Subject: Diesel engine for our 50 Hz generator sets

Hello,

We build standby and site generator sets and need our own water-cooled, four-cylinder diesel engine to drive the generator. We plan 3,000 a year. It is a middle-priced product: buyers compare prices, but they also expect years of service.

The engine must give at least 25 kW continuously at 1,500 rpm. When the whole load drops off, the speed may settle no more than 8 % higher (ISO 8528 class G1).

Our generators bolt straight on. The housing must be SAE 4: pilot 361.95 mm, twelve bolts on 381 mm. The flywheel must take an SAE J620 size 7.5 disc: pilot 241.3 mm, eight bolts on 222.25 mm, seated 30.2 mm inside the housing's face.

Complete with its fan, the engine must fit within 800 mm long, 550 mm wide and 800 mm high, and weigh no more than 300 kg dry. We bolt our own feet to its sides, and hang the whole engine from a lifting beam.

Sets stand outdoors under a canopy, from -10 °C to 40 °C. The engine must start at both ends of that range from a 12 V battery and keep the battery charged. It must stop from our control panel and also by hand. We supply the radiator, which stands in front; the engine drives the fan and moves the water.

The maker is an engine works that buys in castings and forgings, then machines and assembles. It has no line borer and no cam grinder, and we don't want to pay for either.

Regards,
Purchasing, generator sets

**Design reasoning**

## What 25 kW at 1,500 rpm asks for

25 kW at 157 rad/s is 159 N m. I size the drive for 200 N m. Four cylinders of 98 mm bore and 110 mm stroke give 3.32 litres, so 159 N m needs a mean pressure of 4π × 159 / 0.00332 = 0.60 MPa. That is modest without a turbocharger.

For strength I assume a peak gas pressure of 8 MPa. On a 98 mm piston that is 60 kN.

## Four choices that fix the layout

| Question | Chosen | Alternative | Why it loses |
|---|---|---|---|
| Cylinders | bored in the block, 106 mm pitch | wet liners | 7 mm walls and 5 mm of water need a 117 mm pitch: over the four pitches between the end bearings, 44 mm more block, head and crankshaft, plus four liners and their seals |
| Combustion | swirl chamber, injectors opening at 14 MPa | direct injection | burns less fuel, but needs higher injection pressure and finer nozzles |
| Valves | two 31 mm inlets, one 35 mm exhaust | one inlet | in half the bore it can't exceed 49 mm; at 8.1 mm lift that opens 1,250 mm² against 1,580 mm² |
| Cam drive | through an idler | crank gear straight to cam gear | the shafts are 179 mm apart, so the cam gear would be 239 mm across instead of 120 mm |

Inlet manifold, injection pump and both filters go on one side. Exhaust, starter and alternator go on the other, with a steel shield between exhaust and alternator. The dipstick is on the filter side of the lower crankcase: on the exhaust side, whoever checks the oil after a run could burn a hand or arm on the manifold above it.

## Carrying 60 kN down to the feet

The crankshaft runs in five bearings. Its 75 mm journals and 55 mm pins overlap by 10 mm, which keeps the webs stiff. The rod's thinnest section is about 365 mm²: 60 kN / 365 mm² = 164 MPa. The small-end bush carries 60 kN / (30 × 30 mm) = 67 MPa.

Each main bearing takes about half a cylinder's load, 30 kN. Its cap has two M12 bolts of grade 10.9, good for about 50 kN each.

A separate lower crankcase closes the block and has ten M12 holes a side for the set's feet. The flywheel's six M12 bolts hold by friction: 6 × 50 kN × 0.15 × 0.029 m = 1,300 N m, well above the mean 200 N m; but each firing peaks several times higher, and that peak must be worked out before release.

## Working without a line borer or cam grinder

The halves of the main and big-end bearings are bored apart, each from its own joint face. The main caps sit tight in a 128 mm register. Fitted bolts with 11 mm ground shanks locate the rod caps. Cam lobes are ball-milled, hardened and polished.

## Keeping gas, water and oil apart at the head

Ten M12 bolts hold the head down. An inner cylinder shares all four of its bolts with its neighbours, so it has the grip of two, 100 kN. Gas acting out to the 103 mm edge of the sealing ring lifts with 67 kN. Copper rings 1.3 mm thick stand 0.09 mm proud of a 1.21 mm steel sheet, so they take the bolts' load before the sheet does. O-rings seal the fourteen water holes and the oil feed.

The pistons rise level with the block. With about 41 cm³ left above each, the compression ratio is (830 + 41) / 41 = 21. Glow plugs warm the swirl chambers for cold starts.

## One gear train for valves, fuel and oil

A 24-tooth crank gear drives a 44-tooth idler and the 48-tooth cam gear, exactly half speed. A second idler drives an equal gear on the fuel camshaft. The oil pump's inner rotor sits on the crankshaft's nose, and both its rotors run against the ground front plate.

Push rods and rockers work the valves; a bridge lets one rocker open both inlets. The cam lobes reach 22.5 mm from the axis and the journals 23 mm, so the camshaft slides in from the end.

## Holding 50 Hz

Four flyweights on the fuel camshaft push the fuel rack back against a spring set by the speed lever. I estimate 1,500 rpm at full load and 1,575 rpm at none. A solenoid and a hand lever each reach far enough to move the rack to no fuel.

## Pieces, materials and processes

| Pieces | Material | Process, and what it asks |
|---|---|---|
| Block, head, lower crankcase, flywheel housing, exhaust manifold | cast iron | sand cast with cores; stock on joint faces |
| Main caps, flywheel, pulleys | cast iron | sand cast, milled or turned |
| Gear case, pump and governor housings, water pump, thermostat housing, inlet manifold | aluminium A356 | sand cast; draft and stock |
| Pistons | aluminium A356 | gravity die cast; an inside that leaves its core |
| Head, pump gear, PTO and side covers, breather lid, water outlet, oil pump body, impeller | aluminium A380 | die cast; thin even walls, 0.6 mm skim |
| Crankshaft, rods, valve camshaft, rockers, idler and cam gears | 42CrMo4 | drop forged; flat parting and draft |
| Crank gear, fuel camshaft | 42CrMo4 | turned from bar |
| Ring gear; idler shafts | C45 | forged and hobbed; turned and ground |
| Gudgeon pins, tappets, push rods | 16MnCr5 | turned or cold formed, case hardened |
| Inlet valves; exhaust valves | stainless 420; 316 with hardened caps | forged and ground |
| Chamber inserts | stainless 316 | turned |
| Valve bridges, rocker brackets, rotors, flyweights | sintered steel | pressed; one pressing direction |
| Oil pan | DC01 sheet | deep drawn; large radii |
| Front plate, gasket, levers, lifting eyes | sheet and plate | laser cut; no tool to pay for |
| Fan | polypropylene | moulded; blades that don't overlap |

At 3,000 engines there are 12,000 rods and pistons a year, enough to carry forging and casting dies.

## Bought parts

Injection pump, injectors, feed pump, filters, starter, alternator, stop solenoid, thermostat, water pump bearing and seal, shells, rings, belt and fasteners are all bought.

## Order of assembly

1. Camshaft and tappets into the block, then shells, crankshaft and caps.
2. Pistons with their rods down the bores; rod caps from below.
3. Lower crankcase, suction pipe, pan, flywheel housing, flywheel and starter.
4. The head, built up on the bench, onto its dowels, gasket and rings; then rockers, cover, injectors and manifolds.
5. Front plate, fuel pump unit, oil pump, timed gears, gear case and covers.
6. Pulley, thermostat, water pump, alternator, belt and fan; last the pipes, filters and hoses.

## Check against the brief

| Target | Verdict |
|---|---|
| 25 kW at 1,500 rpm | to be tested; needs 0.60 MPa mean pressure |
| Speed rise up to 8 % | to be tested; estimate 5 % |
| SAE 4 housing, size 7.5 disc | met: 361.95 and 381 mm; 241.3 and 222.25 mm, seat 30.2 mm deep |
| 800 × 550 × 800 mm | met: 698 × 492 × 705 mm |
| 300 kg dry | met: 256 kg |
| Feet on the sides | met: M12 holes in crankcase and housing |
| Hung from a beam | met: all 2.5 kN on one eye is 12 MPa beside its hole (S355 yields at 355 MPa) and, at the front eye, 50 MPa of shear in the nearer M8 bolt (even grade 4.6 yields in shear only at about 140 MPa) |
| Start from -10 to 40 °C | to be tested |
| Cooling at 40 °C | to be tested with the set's radiator |
| 12 V, charging | 12 V met; charging not shown: at about 2,700 rpm the alternator gives less than its rated 45 A, so its curve must be compared with the set's draw |
| Stop from panel and by hand | by hand met: the lever moves the rack past 4.5 mm, where delivery ends; from the panel the solenoid reaches as far, but its force against the governor and rack springs must still be checked |
| No line borer or cam grinder | met |
| Years of service | not shown: crankshaft fatigue and the A356 pistons' hot strength are to be worked out, then an endurance run made |
| Middle price | not costed |

Weak spots that stay open:

- Bearing halves bored apart depend on accurate joint faces, and polished lobes are less exact than ground ones; both need tolerances on their drawings.
- The valves seat directly in the head's iron, so worn seats mean recutting the head.
- Neighbouring cylinders share an 8 mm wall with no water in it.
- The breather vents to the open air; the buyer must say whether oil mist may gather under the canopy, or it needs a hose to the inlet.
- The drain plug leaves a little over 10 mm of oil on the pan's floor, and the trough in it full; its boss must move 10 mm down, which leaves under 2 mm on the floor but doesn't empty the trough.
- A 60 Hz set at 1,800 rpm would need a stiffer governor spring.

design.py (build123d, millimetres) builds the pieces and their assembly, and ends with product, the parts list, where each made piece names the folder of its shop programs. Its other words: bodies: what moves as one, the first standing still; joins: how the copies of a body hold; joints: a tree, each at 0 in the pose drawn; stops: copies that meet at the end of a range; loops: pins that close a linkage; couples: gears, screws, belts and cables; followers: pushed along until they touch; springs: their two ends; cables: drawn only; order: each copy with the way it comes from, and how far; show: about six seconds of the product at work; stands: false if it is held, hung or bolted down; mounted: what a wall, door or bench holds; part_of: the larger machine; yearly: how many are made in a year; spec: the ratings, loads, sizes and flows of such a product. Part 1 of 4:

FILE: design.py
"""Four-cylinder, 3.3 litre diesel engine for a generator set. The large castings have their origin on the crankshaft's axis, at the middle bearing."""

from collections import namedtuple
from functools import cache
from math import acos, asin, atan2, cos, degrees, hypot, pi, radians, sin, sqrt, tan

from build123d import *


X, Y, Z = Vector(1, 0, 0), Vector(0, 1, 0), Vector(0, 0, 1)
CUT, KEEP = Mode.SUBTRACT, Mode.INTERSECT
SIDES = (-1, 1)
THREAD = {5: 0.8, 6: 1, 8: 1.25, 10: 1.5, 12: 1.75, 14: 2, 16: 1.5, 19.05: 1.588, 20: 2.5, 24: 1.5, 36: 2}  # pitches; 19.05 is 3/4-16 UNF
STOCK, SKIM = 2, 0.6  # machining stock on sand castings and on die castings
RUN, TIGHT, SEAT, BACKLASH = 0.06, 0.05, 0.03, 0.15  # play of a plain bearing, interference of a press fit and of a ball bearing's seat, thinning of a gear's tooth
PINCH = 0.02  # a hole that grips a dowel or spindle is reamed so much under size, and one that slips over a dowel so much over
GRIP, SLIP = 8 - PINCH, 8 + PINCH  # for ISO 2338 dowels of 8

# A machined hole. how: drill, flat (spot face, counterbore), tap, ream, bore or mill; it goes from "at" along "way".
Drilling = namedtuple("Drilling", "how d depth at way pitch", defaults=[None])


def holes(how, d, depth, way, places, pitch=None):
    return [Drilling(how, d, depth, Vector(at), way, pitch) for at in places]


def tap_drill(d, pitch=None):
    return round(d - (pitch or THREAD[d]) + 0.01, 1)


def machine(cuts):
    """Takes the holes out of the piece that is being built; a tap drill goes three pitches deeper than its thread."""
    tools = [bar(c.at, c.way, c.depth, c.d) for c in cuts]
    tools += [bar(c.at, c.way, c.depth + 3 * (c.pitch or THREAD[c.d]), tap_drill(c.d, c.pitch)) for c in cuts if c.how == "tap"]
    add(tools, mode=CUT)


def box(x, y, z):
    return Solid.make_box(abs(x[1] - x[0]), abs(y[1] - y[0]), abs(z[1] - z[0]), Plane((min(x), min(y), min(z))))


def bar(at, way, length, d, draft=0):
    """A round bar that starts with diameter d and narrows by the draft."""
    plane = Plane(at, z_dir=way)
    return Solid.make_cone(d / 2, d / 2 - length * tan(radians(draft)), length, plane) if draft else Solid.make_cylinder(d / 2, length, plane)


def polar(r, angle, centre=(0, 0)):
    return centre[0] + r * cos(radians(angle)), centre[1] + r * sin(radians(angle))


def band(circles, grow=0):
    """The face inside a band laid anticlockwise round circles (u, v, r). A negative r is a hollow corner, and (u, v) a sharp one."""
    if len(circles) == 1:
        return Face(Wire.make_circle(circles[0][2] + grow, Plane(circles[0][:2])))
    discs = [(Vector(c[0], c[1]), c[2] + grow if len(c) > 2 else 0) for c in circles]
    runs = []
    for (a, ra), (b, rb) in zip(discs, discs[1:] + discs[:1]):
        out = (b - a).normalized().rotate(Axis.Z, -degrees(acos((ra - rb) / (b - a).length)))
        runs.append((a + out * ra, b + out * rb))
    edges = []
    for (start, end), (after, _) in zip(runs, runs[1:] + runs[:1]):
        edges.append(Edge.make_line(start, end))
        if (after - end).length > 1e-6:
            edges.append(Edge.make_tangent_arc(end, end - start, after))
    return Face(Wire(edges))


def rounded(u, v, r):
    """The corner circles of a rectangle from u[0] to u[1] and from v[0] to v[1]."""
    return [(u[0] + r, v[0] + r, r), (u[1] - r, v[0] + r, r), (u[1] - r, v[1] - r, r), (u[0] + r, v[1] - r, r)]


def prism(circles, axis, start, end, draft=0, grow=0):
    """A band drawn out along X (u, v are y, z), Y (x, z) or Z (x, y); it narrows from start to end by the draft."""
    plane = Plane.YZ if axis == X else Plane.XZ if axis == Y else Plane.XY
    length = (end - start) * plane.z_dir.dot(axis)
    if draft:
        solid = Solid.extrude_taper(band(circles, grow), Z * abs(length), draft)
        return (plane * (solid if length > 0 else solid.mirror(Plane.XY))).translate(axis * start)
    return (plane * Solid.extrude(band(circles, grow), Z * length)).translate(axis * start)


def turned(profile, at=(0, 0, 0), way=Z):
    """A body of revolution from its corners (radius, height)."""
    return Plane(at, z_dir=way).location * Solid.revolve(Face(Wire.make_polygon([(r, 0, h) for r, h in profile])), 360, Axis.Z)


def ring(inner, outer, start, end, at=(0, 0, 0), way=Z):
    return turned([(inner / 2, start), (outer / 2, start), (outer / 2, end), (inner / 2, end)], at, way)


def hexagon(at, way, length, flats):
    return Solid.extrude(Plane(at, z_dir=way) * band([polar(flats / sqrt(3), a) for a in range(0, 360, 60)]), way * length)


def lozenge(circles, half, draft=5):
    """A forged band, drafted both ways from the parting at x = 0."""
    return prism(circles, X, 0, half, draft).fuse(prism(circles, X, 0, -half, draft))


def disc(u, v, d):
    """A round boss as a band, for prism and lozenge."""
    return [(u, v, d / 2)]


def route(points, radius):
    """Straights through the points, joined by bends of one radius."""
    points, edges = [Vector(p) for p in points], []
    start = points[0]
    for a, b, c in zip(points, points[1:], points[2:]):
        before, after = (b - a).normalized(), (c - b).normalized()
        back = radius * tan(radians(before.get_angle(after)) / 2)
        edges += [Edge.make_line(start, b - before * back), Edge.make_tangent_arc(b - before * back, before, start := b + after * back)]
    return Wire(edges + [Edge.make_line(start, points[-1])])


def tube(points, radius, outer, inner=0):
    path = route(points, radius)
    with BuildSketch(Plane(points[0], z_dir=Vector(points[1]) - Vector(points[0])), mode=Mode.PRIVATE) as section:
        Circle(outer / 2)
        if inner:
            Circle(inner / 2, mode=CUT)
    return Solid.sweep(section.sketch.face(), path)


def teeth(module, count):
    """The outline of a 20 degree spur gear, with a tooth on the first axis."""
    pitch = module * count / 2
    base, tip, root = pitch * cos(radians(20)), pitch + module, pitch - 1.25 * module
    involute = lambda r: tan(acos(min(base / r, 1))) - acos(min(base / r, 1))
    half = lambda r: degrees((pi * module - 2 * BACKLASH) / 4 / pitch + involute(pitch) - involute(r))
    low, edges = root + 0.38 * module, []
    foot = half(low) + degrees(0.3 * module / root)
    for n in range(count):
        a = 360 * n / count
        for s in SIDES:
            edges += [Edge.make_line(polar(root, a + s * foot), polar(low, a + s * half(low))), Edge.make_three_point_arc(*(polar(r, a + s * half(r)) for r in (low, pitch, tip)))]
        edges += [Edge.make_line(polar(tip, a - half(tip)), polar(tip, a + half(tip))), Edge.make_line(polar(root, a + foot), polar(root, a + 360 / count - foot))]
    return Face(Wire.combine(edges)[0])


# ---------------------------------------------------------------- Main sizes
CRANK_HEIGHT = 230
BORE, THROW, PITCH, ROD_LENGTH, CROWN = 98, 55, 106, 156, 49
CYLINDERS = [PITCH * (1.5 - i) for i in range(4)]  # number 1 is at the fan end
MAINS = [PITCH * (2 - i) for i in range(5)]
END, HALF_WIDTH, SKIRT, SUMP = 230, 128, -30, -122
DECK = THROW + ROD_LENGTH + CROWN
NEAR, FAR = -80, 111  # the sides of deck and head
PLATE, COVER_SHEET, GASKET = 8.6, 3.04, 1.21
FRONT, HEAD_Z = END + PLATE, DECK + GASKET
MAIN_D, MAIN_BORE, PIN_D, BIG_END, GUDGEON_D, BUSH_D = 75, 80, 55, 58, 30, 33
BULKHEAD, CAP_WIDTH, CAP_BOLT, CAP_SEAT = 26, 128, 52, -45
CAM, CAM_BORE, TAPPET_D, VALVE_X = (92, 154), 46, 28, 21
IDLERS, PUMP, FAN = [(0, 85), (-110, 85)], (-150, 192.8), (0, 265)
TAPPETS = [x + s * VALVE_X for x in CYLINDERS for s in (1, -1)]  # inlet, exhaust
HEAD_BOLTS = [(x, s * 44) for x in MAINS for s in SIDES]
WATER_HOLES = [(x + u, v) for x in CYLINDERS for u, v in ((-21, -60), (29, -53), (-29, 53))] + [(s * 218.5, 0) for s in SIDES]  # they vent both sides and both ends of the jacket
CAP_BOLTS = [(x, s * CAP_BOLT) for x in MAINS for s in SIDES]
CASE_BOLTS = [(x + i * 30, s * 108) for x in CYLINDERS for i in SIDES for s in SIDES]
PAN_BOLTS = [(x, s * 115) for x in CYLINDERS for s in SIDES] + [(s * 220, y) for s in SIDES for y in (-70, 0, 70)]
BELL_BOLTS = [(s * y, z) for s in SIDES for y, z in ((92, 10), (48, 90), (90, -78), (36, -100))]
PLATE_BOLTS = [(-76, -2), (72, 22), (-88, -76), (74, -58), (-60, 235), (64, 244)]
HEAD_DOWELS, CASE_DOWELS = [(MAINS[0], 95), (MAINS[3], 95)], [(s * 213, s * 97) for s in SIDES]
BELL_DOWELS, PLATE_DOWELS = [(s * 88, -12) for s in SIDES], [(-114, -16), (90, 10)]  # these centre the crankshaft's seals and the gears
PALLET_HOLES = [(-205, -123, SKIRT), (195, -134, SKIRT), (-195, 132, SKIRT), (195, 132, SKIRT)]
END_LUGS = [(-END, 126, 0), (-END, 120, 229), (-END, -89, 205), (END, 126, 80), (END, 121, 207), (END, -87, 247)]  # these and the pallet holes clamp the casting for machining
FILTER, FILTER_FACE, OIL_UNION = (-138, 89), -125, (-110, 82)
FEED_GALLERY, MAIN_GALLERY = (-110, 50), (-88, 88)
WATER_INLET, SUCTION, PICKUP_X = (-18, 207), (45, -100), 190
CAM_FEED, CAM_BEARINGS = [MAIN_GALLERY, (-52, 52), (52, 52), CAM], [x for x in MAINS if x]  # oil to the camshaft's bearings
HEAD_FEED, HEAD_DRAIN = (MAINS[4], CAM[0], 9), (0, CAM[0], 18)  # x, y, diameter: oil rises by one, and returns by the other, which also vents the crankcase
CASE_DRAINS = [(-18, -100, 18), (-48, -60, 16)]  # from the gear case to the sump
TANG_X, TANG_D, TANG_DEPTH = 8, 5, 4  # the tang that locates a bearing shell
CORE_PLUGS = [(x, 195) for x in (159, 84, -53)]


# ---------------------------------------------------------------- Crankcase
@cache
def block_casting():
    wall, bay, jacket_top = -72, (PITCH - BULKHEAD) / 2, DECK - 12
    with BuildPart() as block:
        add(prism([(-HALF_WIDTH, SKIRT), (HALF_WIDTH, SKIRT), (124, -22, 4), (123, -12, -6), (127, 105, -10), (113, 130, 10), (113, 175, 10), (121, 205, -10), (FAR, DECK),
                   (NEAR, DECK), (-76, 250, 4), (wall - 6, 240, -6), (wall - 12, 112, -12), (0, 0, 117), (-123, -12, -6), (-124, -22, 4)], X, -END, END))
        add(prism([(-124, 46, 10), (-100, 0, 10), (-60, 130, 10), (-120, 110, 14)], X, END - 30, END))  # front flange
        add([bar((FILTER[0], *FEED_GALLERY), X, END - FILTER[0], 29), bar((-END, *MAIN_GALLERY), X, 2 * END, 28)])
        add(prism(rounded((FILTER[0] - 46, FILTER[0] + 42), (FILTER[1] - 50, FILTER[1] + 46), 6), Y, FILTER_FACE, -68))
        ribs = [x + s * 24 for x in MAINS[1:4] for s in SIDES] + [MAINS[4] - 13, MAINS[4] + 24]
        add([prism([(-126, -20), (-90, -20), (-90, 44), (-119, 44)], X, x - 3, x + 3) for x in ribs])
        add([bar((x, -100, 0), -Y, 29, 24) for x in MAINS[1:4]] + [bar((x, -104, -20), Z, 28, 44, 12) for x in CYLINDERS[:3]])
        add([prism([(-106, 55), (-68, 55), (-68, 250), (-79, 250), (-86, 125)], X, x - 4, x + 4) for x in (MAINS[4] - 13, MAINS[4] + 28, MAINS[3], 12, 50, MAINS[1] + 12)])
        add([box((MAINS[4] - 13, MAINS[4] + 74), (-78, -68), (z, z + 7)) for z in (146, 164, 196, 222)])
        add([bar((x, -68, z), -Y, 12, 42) for x, z in CORE_PLUGS] + [bar((84, -80, 72), -Y, 36, 22)])
        add([bar(p, Z, 12, 18) for p in PALLET_HOLES] + [bar(p, -X * p[0] / END, 12, 22) for p in END_LUGS] + [bar((END, *PLATE_DOWELS[0]), -X, 17, 18)])
        # crank bays with the cam chamber
        add([prism([(-110, SKIRT), (110, SKIRT), (120, 108, -10), (106, 134, 10), (116, 179), (68, 179), (58, 105, -10), (-56, 95), (0, 0, 110)], X, x - bay, x + bay) for x in CYLINDERS], mode=CUT)
        add([box((x - 10, x + 10), (y - 10 * y / abs(y), y + 6 * y / abs(y)), (SKIRT, 2)) for x, y in CASE_BOLTS])
        add([bar((x, 0, 66), Z, height, d) for x in CYLINDERS for height, d in ((DECK, BORE - 2 * STOCK), (26, BORE + 2))], mode=CUT)
        add([bar((-END, 0, 0), X, 2 * END, MAIN_BORE - 2 * STOCK), bar((-END, *CAM), X, 2 * END, CAM_BORE - 2 * STOCK), bar((-bay, *CAM), X, 2 * bay, CAM_BORE + 4),
             box((-END, END), (STOCK - CAP_WIDTH / 2, CAP_WIDTH / 2 - STOCK), (SKIRT, -STOCK))], mode=CUT)
        # oil galleries, cored for want of a gun drill
        add([bar((FILTER[0] - 8, *FEED_GALLERY), X, 2 * END, 13), bar((-END + 8, *MAIN_GALLERY), X, 2 * END, 14)], mode=CUT)
        add([prism([(*a, 4), (*b, 4)], X, x - 4, x + 4) for x in CAM_BEARINGS for a, b in zip(CAM_FEED, CAM_FEED[1:])], mode=CUT)
        add([prism([(*MAIN_GALLERY, 4), (*p, 6.5)], X, END - 4, END) for p in IDLERS], mode=CUT)  # the front plate closes these channels to the idlers
        with BuildPart(mode=CUT):  # water jacket
            add(prism(rounded((7 - END, END - 7), (wall + 7, 63), 20), Z, 110, jacket_top))
            add([bar((x, 0, 100), Z, DECK, BORE + 13) for x in CYLINDERS] + [bar((x, y, DECK - 40), Z, 40, 28) for x, y in HEAD_BOLTS[2:8]], mode=CUT)
            add([box((i * 197, i * END), (s * 33, s * 70), (DECK - 40, DECK)) for i in SIDES for s in SIDES], mode=CUT)
            add([bar((x, -60, z), -Y, 30, 26) for x, z in CORE_PLUGS] + [bar((END - 11, *WATER_INLET), X, 11, 26)])
    return block.part


CYLINDER_BORES = holes("bore", BORE, DECK - 90, -Z, [(x, 0, DECK) for x in CYLINDERS])  # honed
TAPPET_BORES = holes("bore", TAPPET_D, DECK - 177, -Z, [(x, CAM[0], DECK) for x in TAPPETS])
# The halves of main and big-end bearings are bored apart, each from its joint face and register, for want of a line borer
BLOCK_HOLES = (
    holes("ream", GRIP, 8, -Z, [(*p, DECK) for p in HEAD_DOWELS]) + holes("ream", GRIP, 8, Z, [(*p, SKIRT) for p in CASE_DOWELS])
    + holes("ream", GRIP, 8, X, [(-END, *p) for p in BELL_DOWELS]) + holes("ream", GRIP, 10, -X, [(END, *p) for p in PLATE_DOWELS])
    + holes("tap", 12, 23, -Z, [(*p, DECK) for p in HEAD_BOLTS]) + holes("drill", 7, 14, -Z, [(*p, DECK) for p in WATER_HOLES])
    + holes("tap", 12, 24, Z, [(*p, 0) for p in CAP_BOLTS]) + holes("tap", 10, 22, Z, [(*p, SKIRT) for p in CASE_BOLTS]) + holes("drill", 7, 14, Z, PALLET_HOLES)
    + [c for s in SIDES for c in holes("bore", MAIN_BORE, END + 15, -X * s, [(s * END, 0, 0)]) + holes("bore", CAM_BORE, 140, -X * s, [(s * END, *CAM)])]
    + holes("flat", TANG_D, TANG_DEPTH, Z, [(x + TANG_X, MAIN_BORE / 2 - 1, 0) for x in MAINS])
    + holes("tap", 10, 20, X, [(-END, y, z) for y, z in BELL_BOLTS if z > SKIRT]) + holes("tap", 8, 15, -X, [(END, y, z) for y, z in PLATE_BOLTS if z > SKIRT])
    + holes("tap", 10, 20, -X, [(END, *p) for p in IDLERS]) + [Drilling("drill", d, DECK - 176, Vector(x, y, DECK), -Z) for x, y, d in (HEAD_FEED, HEAD_DRAIN)]
    + holes("bore", 30, 8, Y, [(x, NEAR, z) for x, z in CORE_PLUGS]) + holes("tap", 8, 8, Y, [(x, -129, 0) for x in MAINS[1:4]] + [(84, -116, 72)])
    + holes("tap", 19.05, 14, Y, [(FILTER[0], FILTER_FACE, FILTER[1])]) + holes("drill", 12, 37, Y, [(FILTER[0], FILTER_FACE, FILTER[1])])
    + holes("tap", 10, 10, -X, [(FILTER[0] + 42, *OIL_UNION)]) + holes("drill", 6, 56, -X, [(FILTER[0] + 42, *OIL_UNION)]))
LUG_HOLES = [Drilling("drill", 7, 18, Vector(p) + X * p[0] / END * STOCK, -X * p[0] / END) for p in END_LUGS]
BEARING_FEEDS = holes("drill", 9, 86, (Z - Y).normalized(), [(x, *polar(MAIN_BORE / 2 - 2, 135)) for x in MAINS])
FILTER_FEED = holes("drill", 9, 29, (Y - Z).normalized(), [(FILTER[0], FILTER_FACE - 5, FILTER[1] - 18)])  # opens inside the filter's gasket


def make_block():
    with BuildPart() as block:
        add(block_casting())
        add(box((-END, END), (-CAP_WIDTH / 2, CAP_WIDTH / 2), (SKIRT, 0)), mode=CUT)  # register for the caps
        machine(CYLINDER_BORES + TAPPET_BORES + BLOCK_HOLES + LUG_HOLES + BEARING_FEEDS + FILTER_FEED)
    return block.part


# The cap's z is the engine's x.
CAP_HALF = (CAP_WIDTH + PINCH) / 2  # tight in its register
CAP_HOLES = (holes("drill", 13, 4 - CAP_SEAT, -Y, [(s * CAP_BOLT, 0, 0) for s in SIDES]) + holes("flat", 22, 3, Y, [(s * CAP_BOLT, CAP_SEAT - 3, 0) for s in SIDES])
             + holes("flat", TANG_D, TANG_DEPTH, -Y, [(1 - MAIN_BORE / 2, 0, TANG_X)]) + holes("bore", MAIN_BORE, BULKHEAD + 1, -Z, [(0, 0, BULKHEAD / 2)]))


def main_cap_casting(half=BULKHEAD / 2):
    right = [(41, CAP_SEAT - 7, -5), (CAP_HALF - 4, CAP_SEAT + 1, 3), (CAP_HALF - 0.5, SKIRT), (CAP_HALF + STOCK, SKIRT + 3), (CAP_HALF + STOCK, STOCK)]
    outline = [(0, 0, 56), *right, *[(-c[0], *c[1:]) for c in reversed(right)]]
    with BuildPart() as cap:
        add([prism(outline, Z, 0, s * half, 1.2) for s in SIDES])
        add([bar((0, 0, s * half), -Z * s, half, MAIN_BORE - 2 * STOCK, 1.2) for s in SIDES], mode=CUT)
    return cap.part


def make_main_cap():
    with BuildPart() as cap:
        add(main_cap_casting())
        add(box((-CAP_HALF, CAP_HALF), (-60, 0), (-20, 20)), mode=KEEP)
        machine(CAP_HOLES)
    return cap.part


PANEL, SIDE_HOLES, WEB_HOLES = 6, [(x, z) for x in MAINS for z in (-47, -108)], [(x, s * 50) for x in (MAINS[1], MAINS[3]) for s in SIDES]
DIPSTICK, DIPSTICK_WAY, PICKUP_SCREW_Z = Vector(CYLINDERS[0], -140, -46), Vector(0, 0.6, -0.8), SUMP + 7  # on the filter side, away from the hot exhaust


@cache
def crankcase_casting():
    with BuildSketch() as panels:  # four sunk panels a side, with a diamond between the front two
        with Locations([(x, (SKIRT + SUMP) / 2 - 1) for x in CYLINDERS]):
            RectangleRounded(PITCH - 9, 70, 4)
        with Locations([(s * 205, (SKIRT + SUMP) / 2 - 1) for s in SIDES]):
            RectangleRounded(28, 70, 4)
        with Locations(SIDE_HOLES):
            Circle(12.5, mode=CUT)
        add(band([(MAINS[1], -104, 10), (MAINS[1] + 40, -76, 12), (MAINS[1], -50, 10), (MAINS[1] - 34, -76, 12)]), mode=CUT)
        add(band([(MAINS[1] - 9, -84, 4), (MAINS[1] + 26, -84, 4), (MAINS[1] + 26, -74, 4), (MAINS[1] + 10, -66, 4), (MAINS[1] - 9, -74, 4)]))
    with BuildPart() as case:
        add(box((-END, END), (-HALF_WIDTH, HALF_WIDTH), (SUMP, SKIRT)))
        add([Solid.extrude((Plane.XZ * f).translate(Y * s * HALF_WIDTH), -Y * s * PANEL) for f in panels.sketch.faces() if f.area > 300 for s in SIDES], mode=CUT)
        add(bar(DIPSTICK, DIPSTICK_WAY, 42, 20) & box((-END, END), (-160, -118), (SUMP, SKIRT)))
        with BuildPart(mode=CUT):  # the inside
            add(prism(rounded((20 - END, END - 20), (-115, 115), 8), Z, SUMP + 8, SKIRT))
            add(prism(rounded((26 - END, END - 26), (-97, 97), 20), Z, SUMP, SUMP + 8))
            add([box((x - 11, x + 11), (s * 102, s * 116), (SUMP, SKIRT)) for x in MAINS for s in SIDES] + [bar((x, y, SUMP), Z, SKIRT - SUMP, 24) for x, y in CASE_BOLTS], mode=CUT)
            add([bar((x, y, SUMP), Z, 23, 18) for x, y in PAN_BOLTS[:8]] + [box((x - 8, x + 8), (-116, 116), (SUMP + 8, SUMP + 30)) for x in MAINS[1:4]], mode=CUT)
            add([box((s * 203, s * END), (i * 78, i * 116), (SUMP, SKIRT)) for s in SIDES for i in SIDES] + [box((-END, -203), (-50, 50), (SUMP, -88))], mode=CUT)
            add(prism([(PICKUP_X, SUCTION[0], 13), (END, SUCTION[0], 13)], Z, SUMP, SUCTION[1] + 12), mode=CUT)
            add([prism(rounded((-68, 68), (-70, 0), 8), X, s * 190, s * END) for s in SIDES])  # room for the end caps
    return case.part


CRANKCASE_HOLES = (
    [c for z, way in ((SUMP, Z), (SKIRT, -Z)) for c in holes("drill", 11, 48, way, [(*p, z) for p in CASE_BOLTS])] + holes("flat", 17, 11, Z, [(*p, SUMP) for p in CASE_BOLTS])
    + holes("tap", 8, 17, Z, [(*p, SUMP) for p in PAN_BOLTS]) + holes("bore", 15.8, 30, Z, [(PICKUP_X, SUCTION[0], SUMP)]) + holes("drill", 14, END - PICKUP_X, -X, [(END, *SUCTION)])
    + holes("tap", 10, 20, X, [(-END, y, z) for y, z in BELL_BOLTS if z < SKIRT]) + holes("tap", 8, 15, -X, [(END, y, z) for y, z in PLATE_BOLTS if z < SKIRT])
    + holes("drill", CASE_DRAINS[0][2], 22, -X, [(END, *CASE_DRAINS[0][:2])]) + holes("drill", 7, 18, -X, [(END, SUCTION[0], PICKUP_SCREW_Z)]) + holes("tap", 6, END - PICKUP_X - 5, -X, [(END, SUCTION[0], PICKUP_SCREW_Z)])
    + holes("ream", SLIP, 9, -Z, [(*p, SKIRT) for p in CASE_DOWELS]) + holes("ream", 10, 52, DIPSTICK_WAY, [DIPSTICK])
    + [c for s in SIDES for c in holes("tap", 12, 16, -Y * s, [(x, s * HALF_WIDTH, z) for x, z in SIDE_HOLES])])
WEB_DRILLINGS = holes("drill", 7, 24, Z, [(*p, SUMP + 8) for p in WEB_HOLES])


def make_lower_crankcase():
    with BuildPart() as case:
        add(crankcase_casting())
        machine(CRANKCASE_HOLES + WEB_DRILLINGS)
    return case.part

PAN_SHEET, PAN_HALF, PAN_FLOOR, DRAIN_Z = 1.52, (206, 98), -218, -198

PAN_HOLES = holes("drill", 9, 3, -Z, [(*p, SUMP) for p in PAN_BOLTS]) + holes("drill", 16, 4, Y, [(0, -PAN_HALF[1] - 1, DRAIN_Z)])


@cache
def pan_form(inward):
    """What lies within the pan's outer skin (inward = 0) or its inner skin, up to the flange."""
    (x, y), top = PAN_HALF, SUMP - PAN_SHEET + inward
    with BuildPart() as form:
        add(prism(rounded((-x, x), (-y, y), 40), Z, PAN_FLOOR + inward, top, grow=-inward))
        fillet(form.faces().sort_by(Axis.Z)[0].edges(), 22 - inward)
        with BuildPart() as trough:
            add(prism(rounded((-30, 30), (-y, y), 14), Z, inward - CRANK_HEIGHT, top - 30, grow=-inward))
            fillet(trough.faces().sort_by(Axis.Z)[0].edges(), 8 - inward)
        beads = [(u, s * (y + 11)) for u in (-140, -70, 70, 140) for s in SIDES] + [(s * (x + 11), v) for v in (-32, 32) for s in SIDES]
        for u, v in beads:
            add([bar((u, v, top - inward - 24), -Z, 90, 30 + 2 * inward), Solid.make_sphere(15 + inward, Plane((u, v, top - inward - 24)))], mode=CUT)
        add(box((-END - 10, END + 10), (-HALF_WIDTH - 10, HALF_WIDTH + 10), (top, SUMP + 10)))
        fillet([e for e in form.edges().filter_by_position(Axis.Z, top - 0.01, top + 0.01) if abs(e.center().X) < END and abs(e.center().Y) < HALF_WIDTH], 5 + inward)
    return form.part


def make_oil_pan():
    with BuildPart() as pan:
        add(pan_form(0))
        add(pan_form(PAN_SHEET), mode=CUT)
        add(prism(rounded((-END, END), (-HALF_WIDTH, HALF_WIDTH), 10), Z, -CRANK_HEIGHT - 1, SUMP, grow=-0.5), mode=KEEP)
        machine(PAN_HOLES)
    return pan.part


DRAIN_BOSS = [(7, 0), (14, 0), (14, 11), (13, 12), (7, 12)]


def make_drain_boss():  # projection welded to the pan
    with BuildPart() as boss:
        add(turned(DRAIN_BOSS))
    return boss.part


PICKUP = [(PICKUP_X, SUCTION[0], SUMP + 14), (PICKUP_X, SUCTION[0], -190), (60, SUCTION[0], -190)]
PICKUP_TUBE = (32, 15.875, 1.5)  # bend, diameter, wall


def make_suction_pipe():
    with BuildPart() as pipe:
        add(tube(PICKUP, *PICKUP_TUBE[:2], PICKUP_TUBE[1] - 2 * PICKUP_TUBE[2]))
    return pipe.part


# ---------------------------------------------------------------- Crankshaft, rods and pistons
JOURNAL, PIN_WIDTH, ROD_WIDTH, EYE_WIDTH, ROD_BOLT = 30, 34.6, 34, 32, 37
FILLET, WEB, PIN_COLLAR = 3, (18.5, 37), 63  # every pin and journal runs into its webs in a ground fillet; the faces of a web, from the middle of its pin
NOSE_D, NOSE_END, TAIL_D, TAIL_END, COLLAR_D = 35, 336, 80, -247, 92
THROWS = [1, -1, -1, 1]  # pins 1 and 4 stand at the top
ROTOR_WIDTH, ROTOR_SEAT, ROTOR_FLATS, GEAR_X, GEAR_WIDTH = 9, 46, 40, FRONT + 20, 18
NOSE = [(MAINS[0] + JOURNAL / 2, ROTOR_SEAT), (FRONT + ROTOR_WIDTH, ROTOR_FLATS - RUN), (GEAR_X, NOSE_D - 0.04)]  # from x, diameter
JOURNALS = [(x - JOURNAL / 2 - 4 * (x == MAINS[4]), x + JOURNAL / 2 + 4 * (x == MAINS[0])) for x in MAINS]  # from, to; the outer two are open toward the ends
FLYWHEEL_BOLTS, FLYWHEEL_DOWEL = [polar(29, a) for a in range(0, 360, 60)], (0, 29)
CRANK_KEY, KEYWAY = (GEAR_X + 1, GEAR_X + 41, 10, 8), 3.3  # DIN 6885: from, to, width, height; depth in the hub
CRANK_HOLES = (holes("tap", 12, 21, X, [(TAIL_END, *p) for p in FLYWHEEL_BOLTS]) + holes("ream", GRIP, 8, X, [(TAIL_END, *FLYWHEEL_DOWEL)])
               + holes("drill", 24, 10, X, [(TAIL_END - 4, 0, 0)]) + holes("tap", 20, 31, -X, [(NOSE_END + 4, 0, 0)]))
OILED = list(zip(CYLINDERS, THROWS, (1, -1, 1, -1)))  # each pin is fed from the main bearing on this side
OILWAY_ENDS = [(Vector(x + 9 * s, 0, up * (THROW + PIN_D / 2)), Vector(x + s * PITCH / 2, 0, -up * MAIN_D / 2)) for x, up, s in OILED]  # drilled from both ends
CRANK_OILWAYS = [Drilling("drill", 7, 70, a - (b - a).normalized() * 5, (b - a).normalized()) for ends in OILWAY_ENDS for a, b in (ends, ends[::-1])]


def wedge(x0, x1, draft=3.5):
    """A slab across the crankshaft whose faces fall away from the parting at y = 0."""
    fall = 70 * tan(radians(draft))
    return prism([(x0, 0), (x0 + fall, -70), (x1 - fall, -70), (x1, 0), (x1 - fall, 70), (x0 + fall, 70)], Z, -100, 100)


def round_journal(d, start, end, z=0, stock=0, flare=0):
    """The room round a journal between its two fillets; its walls lean outward by the flare."""
    foot, out, r = d / 2 + FILLET, 12 * tan(radians(flare)), FILLET - stock
    section = band([(foot, start + FILLET, r), (foot + 12, start + FILLET - out, r), (foot + 12, end - FILLET + out, r), (foot, end - FILLET, r)])
    return Solid.revolve(section, 360, Axis.Y).rotate(Axis.Z, -90).translate(Z * z)


def crank_throws(stock=0, flare=0):
    """Webs with their counterweights, and the pins between their collars."""
    cheek = prism([(0, THROW, 37), (-63, 14, -18), (-55, -20, 10), (0, 0, 68), (55, -20, 10), (63, 14, -18)], X, 0, PITCH / 2) & wedge(*WEB)
    crankpin = bar((-WEB[0] - 6, 0, THROW), X, 2 * WEB[0] + 12, PIN_COLLAR) - round_journal(PIN_D, -PIN_WIDTH / 2, PIN_WIDTH / 2, THROW, stock, flare)
    return [Location((x, 0, 0), (90 - 90 * up, 0, 0)) * part for x, up in zip(CYLINDERS, THROWS) for part in (cheek, crankpin, cheek.mirror(Plane.YZ))]


def keyseat(start, end, width, height, shaft):
    """A parallel key in the top of a shaft that lies along X."""
    return prism([(start + width / 2, 0, width / 2), (end - width / 2, 0, width / 2)], Z, shaft / 2 - 0.6 * height - 0.2, shaft / 2 + 0.4 * height - 0.2)


def make_crankshaft():
    with BuildPart() as crank:
        add(crank_throws() + [bar((x + s * (PITCH - JOURNAL) / 2, 0, 0), -X * s, 12, COLLAR_D) for x in CYLINDERS for s in SIDES])
        add([bar((x - JOURNAL / 2, 0, 0), X, JOURNAL, COLLAR_D) for x in MAINS])
        add(turned([(0, TAIL_END), (TAIL_D / 2 - 1, TAIL_END), (TAIL_D / 2, TAIL_END + 1), (TAIL_D / 2, MAINS[4]), (0, MAINS[4])], way=X))
        add([bar((x, 0, 0), X, end - x, d) for (x, d), end in zip(NOSE, [n[0] for n in NOSE[1:]] + [NOSE_END])])
        add([round_journal(MAIN_D, *ends) for ends in JOURNALS], mode=CUT)
        add([box((FRONT - 0.2, GEAR_X), (-20, 20), (s * ROTOR_FLATS / 2, s * 30)) for s in SIDES] + [keyseat(*CRANK_KEY, NOSE_D)], mode=CUT)
        machine(CRANK_HOLES + CRANK_OILWAYS)
    return crank.part


ROD_BOSS = 24


def big_end_half(stock=0):
    """Half of the big end as forged, with its bolt bosses and chamfers for the crankpin's fillets, above z = 0; stock on the joint face is drafted too."""
    with BuildPart() as half:
        add([lozenge(disc(0, 0, 78), ROD_WIDTH / 2)] + [part for s in SIDES for part in (bar((0, s * ROD_BOLT, -5), Z, ROD_BOSS + 5, 18), Solid.make_sphere(9, Plane((0, s * ROD_BOLT, ROD_BOSS))))])
        add([turned([(0, -18), (31.5, -18), (27, -13.5), (25, 0), (27, 13.5), (31.5, 18), (0, 18)], way=X), prism([(-20, -50), (20, -50), (20, -stock), (0, -2.5 * stock), (-20, -stock)], Y, -50, 50)], mode=CUT)
    return half.part


def rod_forging(stock=0):
    with BuildPart() as rod:
        add(lozenge([(-21, 31, 3), (21, 31, 3), (44, 66, -28), (0, ROD_LENGTH, 12), (-44, 66, -28)], 11))
        add([big_end_half(stock), lozenge(disc(0, ROD_LENGTH, 44), EYE_WIDTH / 2)])
        add([prism([(0, 56, 9), (0, ROD_LENGTH - 34, 7)], X, s * 11, s * 3, 8) for s in SIDES], mode=CUT)
    return rod.part


BIG_END_HOLES = holes("bore", BIG_END, ROD_WIDTH + 1, -X, [(ROD_WIDTH / 2, 0, 0)]) + holes("flat", TANG_D, TANG_DEPTH, Z, [(TANG_X, BIG_END / 2 - 1, 0)])
EYE_BORE = holes("bore", BUSH_D, EYE_WIDTH + 1, -X, [(EYE_WIDTH / 2, 0, ROD_LENGTH)])
ROD_SHANK, ROD_BOLTS = 11, [(0, s * ROD_BOLT, 0) for s in SIDES]  # the ground shanks of two DIN 609 bolts cross the joint and locate the cap
ROD_HOLES = BIG_END_HOLES + holes("bore", ROD_SHANK, 5, Z, ROD_BOLTS) + holes("tap", 10, 24, Z, ROD_BOLTS)
ROD_CAP_HOLES = BIG_END_HOLES + holes("ream", ROD_SHANK, ROD_BOSS + 10, Z, ROD_BOLTS) + holes("flat", 23, 10, -Z, [(x, y, ROD_BOSS + 10) for x, y, _ in ROD_BOLTS])


def make_rod():
    with BuildPart() as rod:
        add(rod_forging())
        machine(ROD_HOLES + EYE_BORE)
    return rod.part


def make_rod_cap():
    with BuildPart() as cap:
        add(big_end_half())
        machine(ROD_CAP_HOLES)
    return cap.part


PISTON_SKIRT, DISH, GUDGEON_LENGTH = -30, (70, 3.5), 76
FOOT_D, SKIRT_D, LAND_D = BORE - 0.16, BORE - 0.34, BORE - 0.6  # the skirt tapers up to the lands, so that it is straight when hot
RING_GROOVES, GROOVE_D = [(37.5, 2.5), (30, 2.5), (21, 4)], 89  # lower edge, width
CLIP_GROOVE = (GUDGEON_LENGTH / 2 + 0.1, 1.3, 31.4)  # DIN 472: from the middle, width, diameter
PISTON_HOLES = (holes("bore", GUDGEON_D, BORE + 1, -X, [(BORE / 2, 0, 0)])
                + [Drilling("flat", 38, 3, X * s * BORE / 2, -X * s) for s in SIDES])  # the pin's bosses swell most, and are relieved in place of oval turning
OIL_RING_Z = RING_GROOVES[2][0] + RING_GROOVES[2][1] / 2
PISTON = [(FOOT_D / 2, PISTON_SKIRT), (SKIRT_D / 2, OIL_RING_Z - 1), (LAND_D / 2, OIL_RING_Z + 1), (LAND_D / 2, CROWN)]
RING_DRAINS = [Drilling("drill", 3, 15, Vector(*polar(BORE / 2, a), OIL_RING_Z), Vector(polar(-1, a))) for a in (70, 110, 250, 290)]


def piston_room():
    with BuildPart() as room:
        add(turned([(0, PISTON_SKIRT - 4), (43, PISTON_SKIRT - 4), (41.5, 8), (38, 18), (37, 28), (32, 33), (0, 33)]))
        add([prism(rounded((s * 47 - 30.5, s * 47 + 30.5), (-23, 23), 6), Z, 38, -21, 1.5) for s in SIDES], mode=CUT)
    return room.part


def make_piston():
    with BuildPart() as piston:
        add(turned([(0, PISTON_SKIRT), *PISTON, (0, CROWN)]))
        add([piston_room(), bar((0, 0, CROWN), -Z, DISH[1], DISH[0])] + [ring(GROOVE_D, BORE, z, z + width) for z, width in RING_GROOVES], mode=CUT)
        machine(PISTON_HOLES + RING_DRAINS)
        add([bar((s * CLIP_GROOVE[0], 0, 0), X * s, *CLIP_GROOVE[1:]) for s in SIDES], mode=CUT)
    return piston.part


GUDGEON_PIN = [(r, s * (GUDGEON_LENGTH / 2 - dz)) for s in SIDES for r, dz in ((8, 0), (GUDGEON_D / 2 - 0.515, 0), (GUDGEON_D / 2 - 0.015, 0.5))[::-s]]


def make_gudgeon_pin():
    with BuildPart() as pin:
        add(turned(GUDGEON_PIN))
    return pin.part


# ---------------------------------------------------------------- Flywheel end
BELL_END, SAE_PILOT, SAE_CIRCLE, SAE_OUTSIDE = -298, 361.95, 381, 403  # SAE 4 flywheel housing
RING_MODULE, RING_TEETH, RING_SEAT, RING_X, RING_WIDTH = 3, 112, 296, -264, 12
STARTER, BLANK = polar(RING_MODULE * (RING_TEETH + 11) / 2, 13), (-160, 33)
STARTER_BOLTS, BLANK_BOLTS = [polar(47, a, STARTER) for a in (100, 280)], [polar(52, a, BLANK) for a in (75, 290)]
FOOT_FACE, FOOT_LEVELS, FOOT_HOLES, TOP_PAD = 198, (-54, -116), (-284, -245), 196
VENTS, BELL_RIBS = [polar(148, a) for a in (105, 130, 250, 290)], (-55, -35, 35, 55)  # the ribs' angles from the top


@cache
def bell_casting():
    back, face = BELL_END + 14, -END - 5
    with BuildPart() as bell:
        add(turned([(0, BELL_END), (SAE_OUTSIDE / 2, BELL_END), (SAE_OUTSIDE / 2 - 0.5, back), (186, back + 4), (184, -250), (178, -240), (164, face), (0, face)], way=X))
        add(prism([(-92, -80, 22), (-36, -100, 18), (36, -100, 18), (92, -80, 22), (CAM[0], CAM[1] - 4, 32), (-48, 92, 18), (-95, 10, 18)], X, face - 6, -END, 2))
        add([prism([(BELL_END, z - 14), (FOOT_HOLES[1] - 1, z, 14), (BELL_END, z + 14)], Y, s * 100, s * (FOOT_FACE + STOCK)) for s in SIDES for z in FOOT_LEVELS])
        add([prism(rounded((s * 70 - 23, s * 70 + 23), (150, TOP_PAD + 2), 5), X, BELL_END, -END - 6, 1.5) for s in SIDES])
        add([bar((BELL_END, *p), X, -END - BELL_END, d, 1.5) for p, d in [(STARTER, 82), (BLANK, 74)] + [(p, 28) for p in STARTER_BOLTS + BLANK_BOLTS]])
        add(prism(rounded((-204, -160), (-27, 28), 5), X, BELL_END, -END - 5, 1.5))
        add([bar((BELL_END, *polar(SAE_CIRCLE / 2 - 2, a)), X, 34, 24, 3) for a in range(15, 360, 30)])
        add([Rot(a, 0, 0) * prism([(back - 3, 172), (face - 2, 158), (-247, 186, 4), (back - 3, 198)], Y, -4, 4) for a in BELL_RIBS])
        add([turned([(0, BELL_END), (177.5, BELL_END), (176, -250), (170, -245), (160, -242), (0, -242)], way=X), bar((-243, 0, 0), X, 14, 97, 2)], mode=CUT)
        add([bar((-END, *STARTER), -X, 44, 52, 2), bar((-END, *BLANK), -X, 22, 54, 2)], mode=CUT)
    return bell.part


BELL_HOLES = (
    holes("mill", SAE_PILOT, 10, X, [(BELL_END, 0, 0)]) + holes("tap", 10, 18, X, [(BELL_END, *polar(SAE_CIRCLE / 2, a)) for a in range(15, 360, 30)])
    + holes("bore", 100, 13, -X, [(-END, 0, 0)]) + holes("drill", 11, 14, -X, [(-END, *p) for p in BELL_BOLTS]) + holes("flat", 22, 2, X, [(-243, *p) for p in BELL_BOLTS])
    + holes("ream", SLIP, 14, -X, [(-END, *p) for p in BELL_DOWELS]) + holes("bore", 56, 20, -X, [(-END, *STARTER)]) + holes("tap", 10, 18, -X, [(-END, *p) for p in STARTER_BOLTS + BLANK_BOLTS])
    + [c for s in SIDES for c in holes("tap", 12, 16, -Y * s, [(x, s * FOOT_FACE, z) for x in FOOT_HOLES for z in FOOT_LEVELS])]
    + holes("tap", 10, 12, -Z, [(x, s * 72, TOP_PAD) for x in (-274, -250) for s in SIDES]))
BELL_VENTS = holes("drill", 7, 12, -X, [(-END - 5, *p) for p in VENTS])
BELL_PADS = [box((BELL_END, -END), (s * FOOT_FACE, s * 210), (-135, -36)) for s in SIDES] + [box((BELL_END, -END), (s * 47, s * 97), (TOP_PAD, 210)) for s in SIDES]


def make_flywheel_housing():
    with BuildPart() as bell:
        add(bell_casting())
        add(BELL_PADS, mode=CUT)
        machine(BELL_HOLES + BELL_VENTS)
    return bell.part


def flat_piece(outline, thickness, round_holes=(), windows=()):
    """A piece cut from sheet: a band with round holes (u, v, d) and windows."""
    with BuildPart() as piece:
        with BuildSketch():
            add(band(outline))
            for cut in [band(disc(*h)) for h in round_holes] + list(windows):
                add(cut, mode=CUT)
        extrude(amount=thickness)
    return piece.part


def make_blanking_cover():
    ears = [(y - BLANK[0], z - BLANK[1]) for y, z in BLANK_BOLTS]
    return flat_piece([(*ears[0], 11), (0, 0, 35), (*ears[1], 11), (0, 0, 35)], COVER_SHEET, [(*p, 11) for p in ears])


# Along the flywheel's axis, rearward from the crankshaft's end
FLYWHEEL_D, FLYWHEEL_BACK, FLYWHEEL_WEB = 326, 45, 12
DISC_PILOT, DISC_CIRCLE, DISC_SEAT = 241.3, 222.25, TAIL_END - BELL_END - 30.2  # SAE J620 7.5 drive disc
RING_FROM, RING_SCREWS = TAIL_END - RING_X - RING_WIDTH, [polar(156, a) for a in (30, 150, 270)]
FLYWHEEL_HOLES = (holes("drill", 12.5, FLYWHEEL_WEB + 2, -Z, [(*p, FLYWHEEL_WEB) for p in FLYWHEEL_BOLTS]) + holes("ream", SLIP, FLYWHEEL_WEB + 2, -Z, [(FLYWHEEL_DOWEL[0], -FLYWHEEL_DOWEL[1], FLYWHEEL_WEB)])
                  + holes("tap", 8, DISC_SEAT + 1, -Z, [(*polar(DISC_CIRCLE / 2, a), DISC_SEAT) for a in range(0, 360, 45)]) + holes("tap", 6, 16, Z, [(*p, RING_FROM + RING_WIDTH) for p in RING_SCREWS]))
RING_HOLES = holes("drill", 6.6, RING_WIDTH + 2, Z, [(*p, 0) for p in RING_SCREWS])
FLYWHEEL = [(15, 0), (TAIL_D / 2 + 0.02, 0), (TAIL_D / 2 + 0.02, -3), (52, -3), (57, RING_FROM), (RING_SEAT / 2 + 0.045, RING_FROM), (RING_SEAT / 2 + 0.045, RING_FROM + RING_WIDTH),
            (FLYWHEEL_D / 2, RING_FROM + RING_WIDTH), (FLYWHEEL_D / 2, FLYWHEEL_BACK), (DISC_PILOT / 2, FLYWHEEL_BACK), (DISC_PILOT / 2, DISC_SEAT), (48, DISC_SEAT), (45, FLYWHEEL_WEB), (15, FLYWHEEL_WEB)]


def make_flywheel():
    with BuildPart() as wheel:
        add(turned(FLYWHEEL))
        machine(FLYWHEEL_HOLES)
    return wheel.part


def make_ring_gear():  # pressed on and screwed
    with BuildPart() as gear:
        with BuildSketch():
            add(teeth(RING_MODULE, RING_TEETH))
            Circle(RING_SEAT / 2, mode=CUT)
        extrude(amount=RING_WIDTH)
        chamfer(gear.faces().sort_by(Axis.Z)[-1].inner_wires()[0].edges(), 1.5)
        machine(RING_HOLES)
    return gear.part


# ---------------------------------------------------------------- Cylinder head; z = 0 is its underside
HEAD_HEIGHT, VALVE_Y, INLET_SPREAD, INLET_D, EXHAUST_D, STEM_D = 90, 6, 17, 31, 35, 7
RECESS, PORT_Z, SPRING_SEAT, GUIDE_D, GUIDE_Z, GUIDE_LENGTH = 0.6, 35, 62, 12, 36, 40
INLETS = [(x + VALVE_X, VALVE_Y + s * INLET_SPREAD) for x in CYLINDERS for s in SIDES]
EXHAUSTS = [(x - VALVE_X, VALVE_Y) for x in CYLINDERS]
VALVE_SEATS = [(*p, INLET_D) for p in INLETS] + [(*p, EXHAUST_D) for p in EXHAUSTS]
CHAMBER_Y, CHAMBER_Z, CHAMBER_R, INSERT_D, LEAN = -33, 20, 14, 33, 20  # domed swirl chambers; the injectors lean outward
CHAMBERS = [(x - VALVE_X, CHAMBER_Y) for x in CYLINDERS]
INSERT_TURN = degrees(atan2(VALVE_X, CHAMBER_Y)) - 180  # aims the throat at the middle of the piston
JACKET, TRAY = (10, 61), 68  # floor and roof of the water; floor of the oil tray that the valve springs stand in
INJECTOR_WAY = Vector(0, *polar(1, 90 + LEAN))
SHAFT_Y, SHAFT_Z, SHAFT_D = 54, 119, 15.875  # rocker shaft
COVER_BOLTS = [(x + 16, y) for x in CYLINDERS for y in (-42, 118)]
INLET_BOLTS = [(x, z) for x in CYLINDERS for z in (11, 76)]
EXHAUST_BOLTS = [(x + s * 36, PORT_Z) for x in CYLINDERS for s in (1, -1)][1:]
WATER_OUTLET, THERMO_BOLTS, STRAP_BOLT = (67, 66), [(20, 75), (92, 46)], (101, 68)
EYE_BOLTS, FUEL_FILTER_BOLTS = [(-64, 30), (-64, 54)], [(-221, -68), (-204, -68)]
FRONT_EYE_BOLTS, SENDER = [(200, 80), (218, 80)], (218, NEAR, 59)  # the plug closes the port for the set's temperature sender
GLOW_PLUGS, GLOW_PITCH = [(x + 8, y + 5) for x, y in CHAMBERS], 1.25  # ISO 6550 M10 x 1.25
FEED_TOP, FED_BRACKET = Vector(*HEAD_FEED[:2], 55), Vector(CYLINDERS[3], SHAFT_Y, HEAD_HEIGHT)  # oil goes on up the rear bracket's bolt hole into the rocker shaft


def on_injector(chamber, distance):
    return Vector(*chamber, CHAMBER_Z) + INJECTOR_WAY * distance


def ports(x, wall=0):
    """The inlet and exhaust port of one cylinder"""
    runs = [[(x + VALVE_X, VALVE_Y + INLET_SPREAD, 13), (x + VALVE_X, NEAR - 20, 13)], [(x - VALVE_X, VALVE_Y, 12.5), (x, 55, 10)], [(x, 55, 10), (x, FAR + 20, 10)]]
    return [prism(run, Z, PORT_Z - 12 - wall, PORT_Z + 12 + wall, grow=wall) for run in runs]


@cache
def head_casting():
    feed_rib = prism([(p.X, p.Y, 9.5) for p in (FED_BRACKET, FEED_TOP)], Z, 55, HEAD_HEIGHT)
    with BuildPart() as head:
        add(prism(rounded((-END, END), (NEAR, FAR), 4), Z, 0, HEAD_HEIGHT))
        add([prism([(x, FAR - 6, 10), (x, y, 8)], Z, HEAD_HEIGHT - 24, HEAD_HEIGHT) for x, y in COVER_BOLTS if y > 0])
        with BuildPart(mode=CUT):  # the water passes between the valves, round chamber and injector, and under and over the ports
            add(box((8 - END, END - 8), (NEAR + 8, 78), JACKET))
            add([bar((*p, 0), Z, HEAD_HEIGHT, 35) for p in HEAD_BOLTS] + [bar((x, NEAR, z), Y, 25, 18) for x, z in INLET_BOLTS] + [box((-END, MAINS[4] + 8), (NEAR, -44), (0, HEAD_HEIGHT)), feed_rib], mode=CUT)
            add([bar((*p, 0), Z, HEAD_HEIGHT, 37) for p in INLETS] + [bar((*p, 0), Z, HEAD_HEIGHT, 39) for p in EXHAUSTS] + [wall for x in CYLINDERS for wall in ports(x, 5)], mode=CUT)
            add([turned([(0, 0), (22, 0), (22, 11), (19, 16), (19, 27), (13, 37), (0, 37)], (*p, 0)) for p in CHAMBERS] + [box((x - 11, x + 11), (y, VALVE_Y), (0, 35)) for x, y in CHAMBERS], mode=CUT)
            add([bar(on_injector(p, 0), INJECTOR_WAY, 70, 32) for p in CHAMBERS] + [bar((*p, CHAMBER_Z), Z, 60, 17) for p in GLOW_PLUGS], mode=CUT)
            add([prism(rounded((202, END - 8), (57, 78), 6), Z, 50, 77), bar((END - 12, *WATER_OUTLET), X, 12, 20), bar((-END, 0, 45), X, 12, 26)])
        with BuildPart(mode=CUT):  # the tray drains by the push rods' holes, well below the stem seals
            add(prism(rounded((-194, 194), (-8, 100), 14), Z, TRAY, HEAD_HEIGHT))
            add([bar((*p, 0), Z, HEAD_HEIGHT, 28) for p in HEAD_BOLTS] + [prism(rounded((x - 11, x + 11), (SHAFT_Y - 18, SHAFT_Y + 18), 4), Z, 0, HEAD_HEIGHT) for x in CYLINDERS] + [feed_rib], mode=CUT)
        add([port for x in CYLINDERS for port in ports(x)] + [bar((x, y, 0), Z, PORT_Z - 11, d - 10) for x, y, d in VALVE_SEATS], mode=CUT)
        add([bar((x, y, GUIDE_Z), Z, 14, 20) for x, y, d in VALVE_SEATS])
    return head.part

HEAD_HOLES = (
    holes("drill", 13, HEAD_HEIGHT + 2, -Z, [(*p, HEAD_HEIGHT) for p in HEAD_BOLTS]) + holes("drill", 15, HEAD_HEIGHT + 2, -Z, [(x, CAM[0], HEAD_HEIGHT) for x in TAPPETS])
    + holes("flat", 27, HEAD_HEIGHT - SPRING_SEAT, -Z, [(x, y, HEAD_HEIGHT) for x, y, d in VALVE_SEATS])
    + holes("tap", 6, 12, -Z, [(*p, HEAD_HEIGHT) for p in COVER_BOLTS]) + holes("tap", 8, 15, -Z, [(*p, HEAD_HEIGHT) for p in [(x, SHAFT_Y) for x in CYLINDERS] + FUEL_FILTER_BOLTS])
    + [Drilling("flat", d - 6, PORT_Z - 10, Vector(x, y, 0), Z) for x, y, d in VALVE_SEATS] + holes("ream", GUIDE_D, SPRING_SEAT + 2, Z, [(x, y, 0) for x, y, d in VALVE_SEATS])
    + holes("flat", 2 * CHAMBER_R, CHAMBER_Z, Z, [(*p, 0) for p in CHAMBERS]) + holes("bore", INSERT_D, 10, Z, [(*p, 0) for p in CHAMBERS])
    + holes("flat", 4, 6.5, Z, [(*polar(17.2, INSERT_TURN, p), 0) for p in CHAMBERS]) + holes("drill", 7, 12, Z, [(*p, 0) for p in WATER_HOLES]) + holes("ream", SLIP, 8, Z, [(*p, 0) for p in HEAD_DOWELS])
    + holes("tap", 8, 16, Y, [(x, NEAR, z) for x, z in INLET_BOLTS]) + holes("tap", 8, 15, -Y, [(x, FAR, z) for x, z in EXHAUST_BOLTS + FRONT_EYE_BOLTS]) + holes("tap", 10, 12, Y, [SENDER])
    + holes("tap", 8, 15, -X, [(END, *p) for p in THERMO_BOLTS + [STRAP_BOLT]]) + holes("tap", 8, 14, X, [(-END, *p) for p in EYE_BOLTS]) + holes("bore", 30, 8, X, [(-END, 0, 45)])
    + holes("tap", 10, 15, -Z, [(*p, HEAD_HEIGHT) for p in GLOW_PLUGS], GLOW_PITCH) + holes("drill", 7, 65, -Z, [(*p, HEAD_HEIGHT) for p in GLOW_PLUGS])
    + holes("drill", HEAD_FEED[2], FEED_TOP.Z + 5, Z, [(*HEAD_FEED[:2], 0)]) + holes("drill", HEAD_DRAIN[2], HEAD_HEIGHT + 2, -Z, [(*HEAD_DRAIN[:2], HEAD_HEIGHT)]))
FEED_WAY = (FEED_TOP - FED_BRACKET).normalized()
ROCKER_FEED = holes("drill", 8, 80, FEED_WAY, [FED_BRACKET - FEED_WAY * 8])
INJECTOR_HOLES = [Drilling(how, d, 84 - floor, on_injector(p, 84), -INJECTOR_WAY) for p in CHAMBERS
                  for how, d, floor in (("flat", 36, 68), ("tap", 24, 48), ("flat", 20, 28), ("drill", 14.5, 6))]  # the first leaves room for a socket


def seat(d):
    """Radius and height of the two edges of a valve's 45 degree seat."""
    return (d / 2, RECESS + 1.5), (d / 2 - 3, RECESS + 4.5)


def make_cylinder_head():
    with BuildPart() as head:
        add(head_casting())
        add([turned([(0, 0), (d / 2 + RECESS + 1.5, 0), seat(d)[1], (0, seat(d)[1][1])], (x, y, 0)) for x, y, d in VALVE_SEATS], mode=CUT)
        add([Solid.make_sphere(CHAMBER_R, Plane((*p, CHAMBER_Z)), 0) for p in CHAMBERS], mode=CUT)
        machine(HEAD_HOLES + INJECTOR_HOLES + ROCKER_FEED)
    return head.part


FIRE_RING, SEAL_CORD = (BORE + 1, BORE + 5, 1.3), 1.5  # inside, outside, height: the rings stand proud of the gasket's sheet and take most of the bolts' load
GROMMETS = [(*p, 7.5) for p in WATER_HOLES] + [HEAD_FEED]  # x, y, bore of an O-ring


def make_head_gasket():  # the sheet carries the fire rings and O-rings
    openings = [(x, 0, FIRE_RING[1] + 0.1) for x in CYLINDERS] + [(*p, 13) for p in HEAD_BOLTS] + [(x, CAM[0], 20) for x in TAPPETS] + [HEAD_DRAIN]
    openings += [(x, y, bore + 2 * SEAL_CORD + 0.2) for x, y, bore in GROMMETS] + [(*p, 8.1) for p in HEAD_DOWELS]
    return flat_piece(rounded((-END, END), (NEAR, FAR), 4), GASKET, openings)


CHAMBER_INSERT = [(0, 0), ((INSERT_D + TIGHT) / 2, 0), ((INSERT_D + TIGHT) / 2, 9.5), (INSERT_D / 2 - 0.5, 10), (CHAMBER_R, 10), (12.5, 7), (9, 5), (0, 5)]
INSERT_PIN = Vector(INSERT_D / 2 - 4, 0, 4)  # its end stands in a notch of the head
INSERT_HOLES = holes("drill", 10, 18, (Z - Y).normalized(), [(0, 10, -4)]) + holes("ream", 3 - PINCH, 4.5, -X, [INSERT_PIN + X * 4.5])


def make_chamber_insert():  # closes the swirl chamber; its slanted throat enters on a tangent
    with BuildPart() as insert:
        add(turned(CHAMBER_INSERT))
        machine(INSERT_HOLES)
    return insert.part


# ---------------------------------------------------------------- Valve gear
INLET_TIP, BRIDGE_RISE, SPRING_LENGTH, COLLET_Z = 108, 8, 36, 93
EXHAUST_TIP = INLET_TIP + BRIDGE_RISE - 2  # under a hardened cap
ROCKER_PAD, ROCKER_BALL, ROCKER_WIDTH = (VALVE_Y - SHAFT_Y, 3, 6), (CAM[0] - SHAFT_Y, -8, 4), 22  # y, z, radius, from the shaft
CAM_BASE, CAM_LIFT, CAM_NOSE, CAM_HALF = 16, 6.5, 6, 58  # the lobe lifts over twice CAM_HALF degrees
FIRING = [0, 540, 180, 360]  # crank angle at which each cylinder fires: 1-3-4-2
LOBES = [90 + (fire + 360 + s * 2 * CAM_HALF) / 2 for fire in FIRING for s in (1, -1)]  # in the order of TAPPETS
TAPPET_FLOOR, TAPPET_LENGTH = 10, 46
PUSH_ROD_LENGTH = HEAD_Z + SHAFT_Z + ROCKER_BALL[1] - ROCKER_BALL[2] - CAM[1] - CAM_BASE - TAPPET_FLOOR


NOSE_OFFSET = CAM_BASE + CAM_LIFT - CAM_NOSE
FLANK_OFFSET = (NOSE_OFFSET**2 - (CAM_BASE - CAM_NOSE) ** 2) / (2 * (CAM_BASE - CAM_NOSE) - 2 * NOSE_OFFSET * cos(radians(CAM_HALF)))
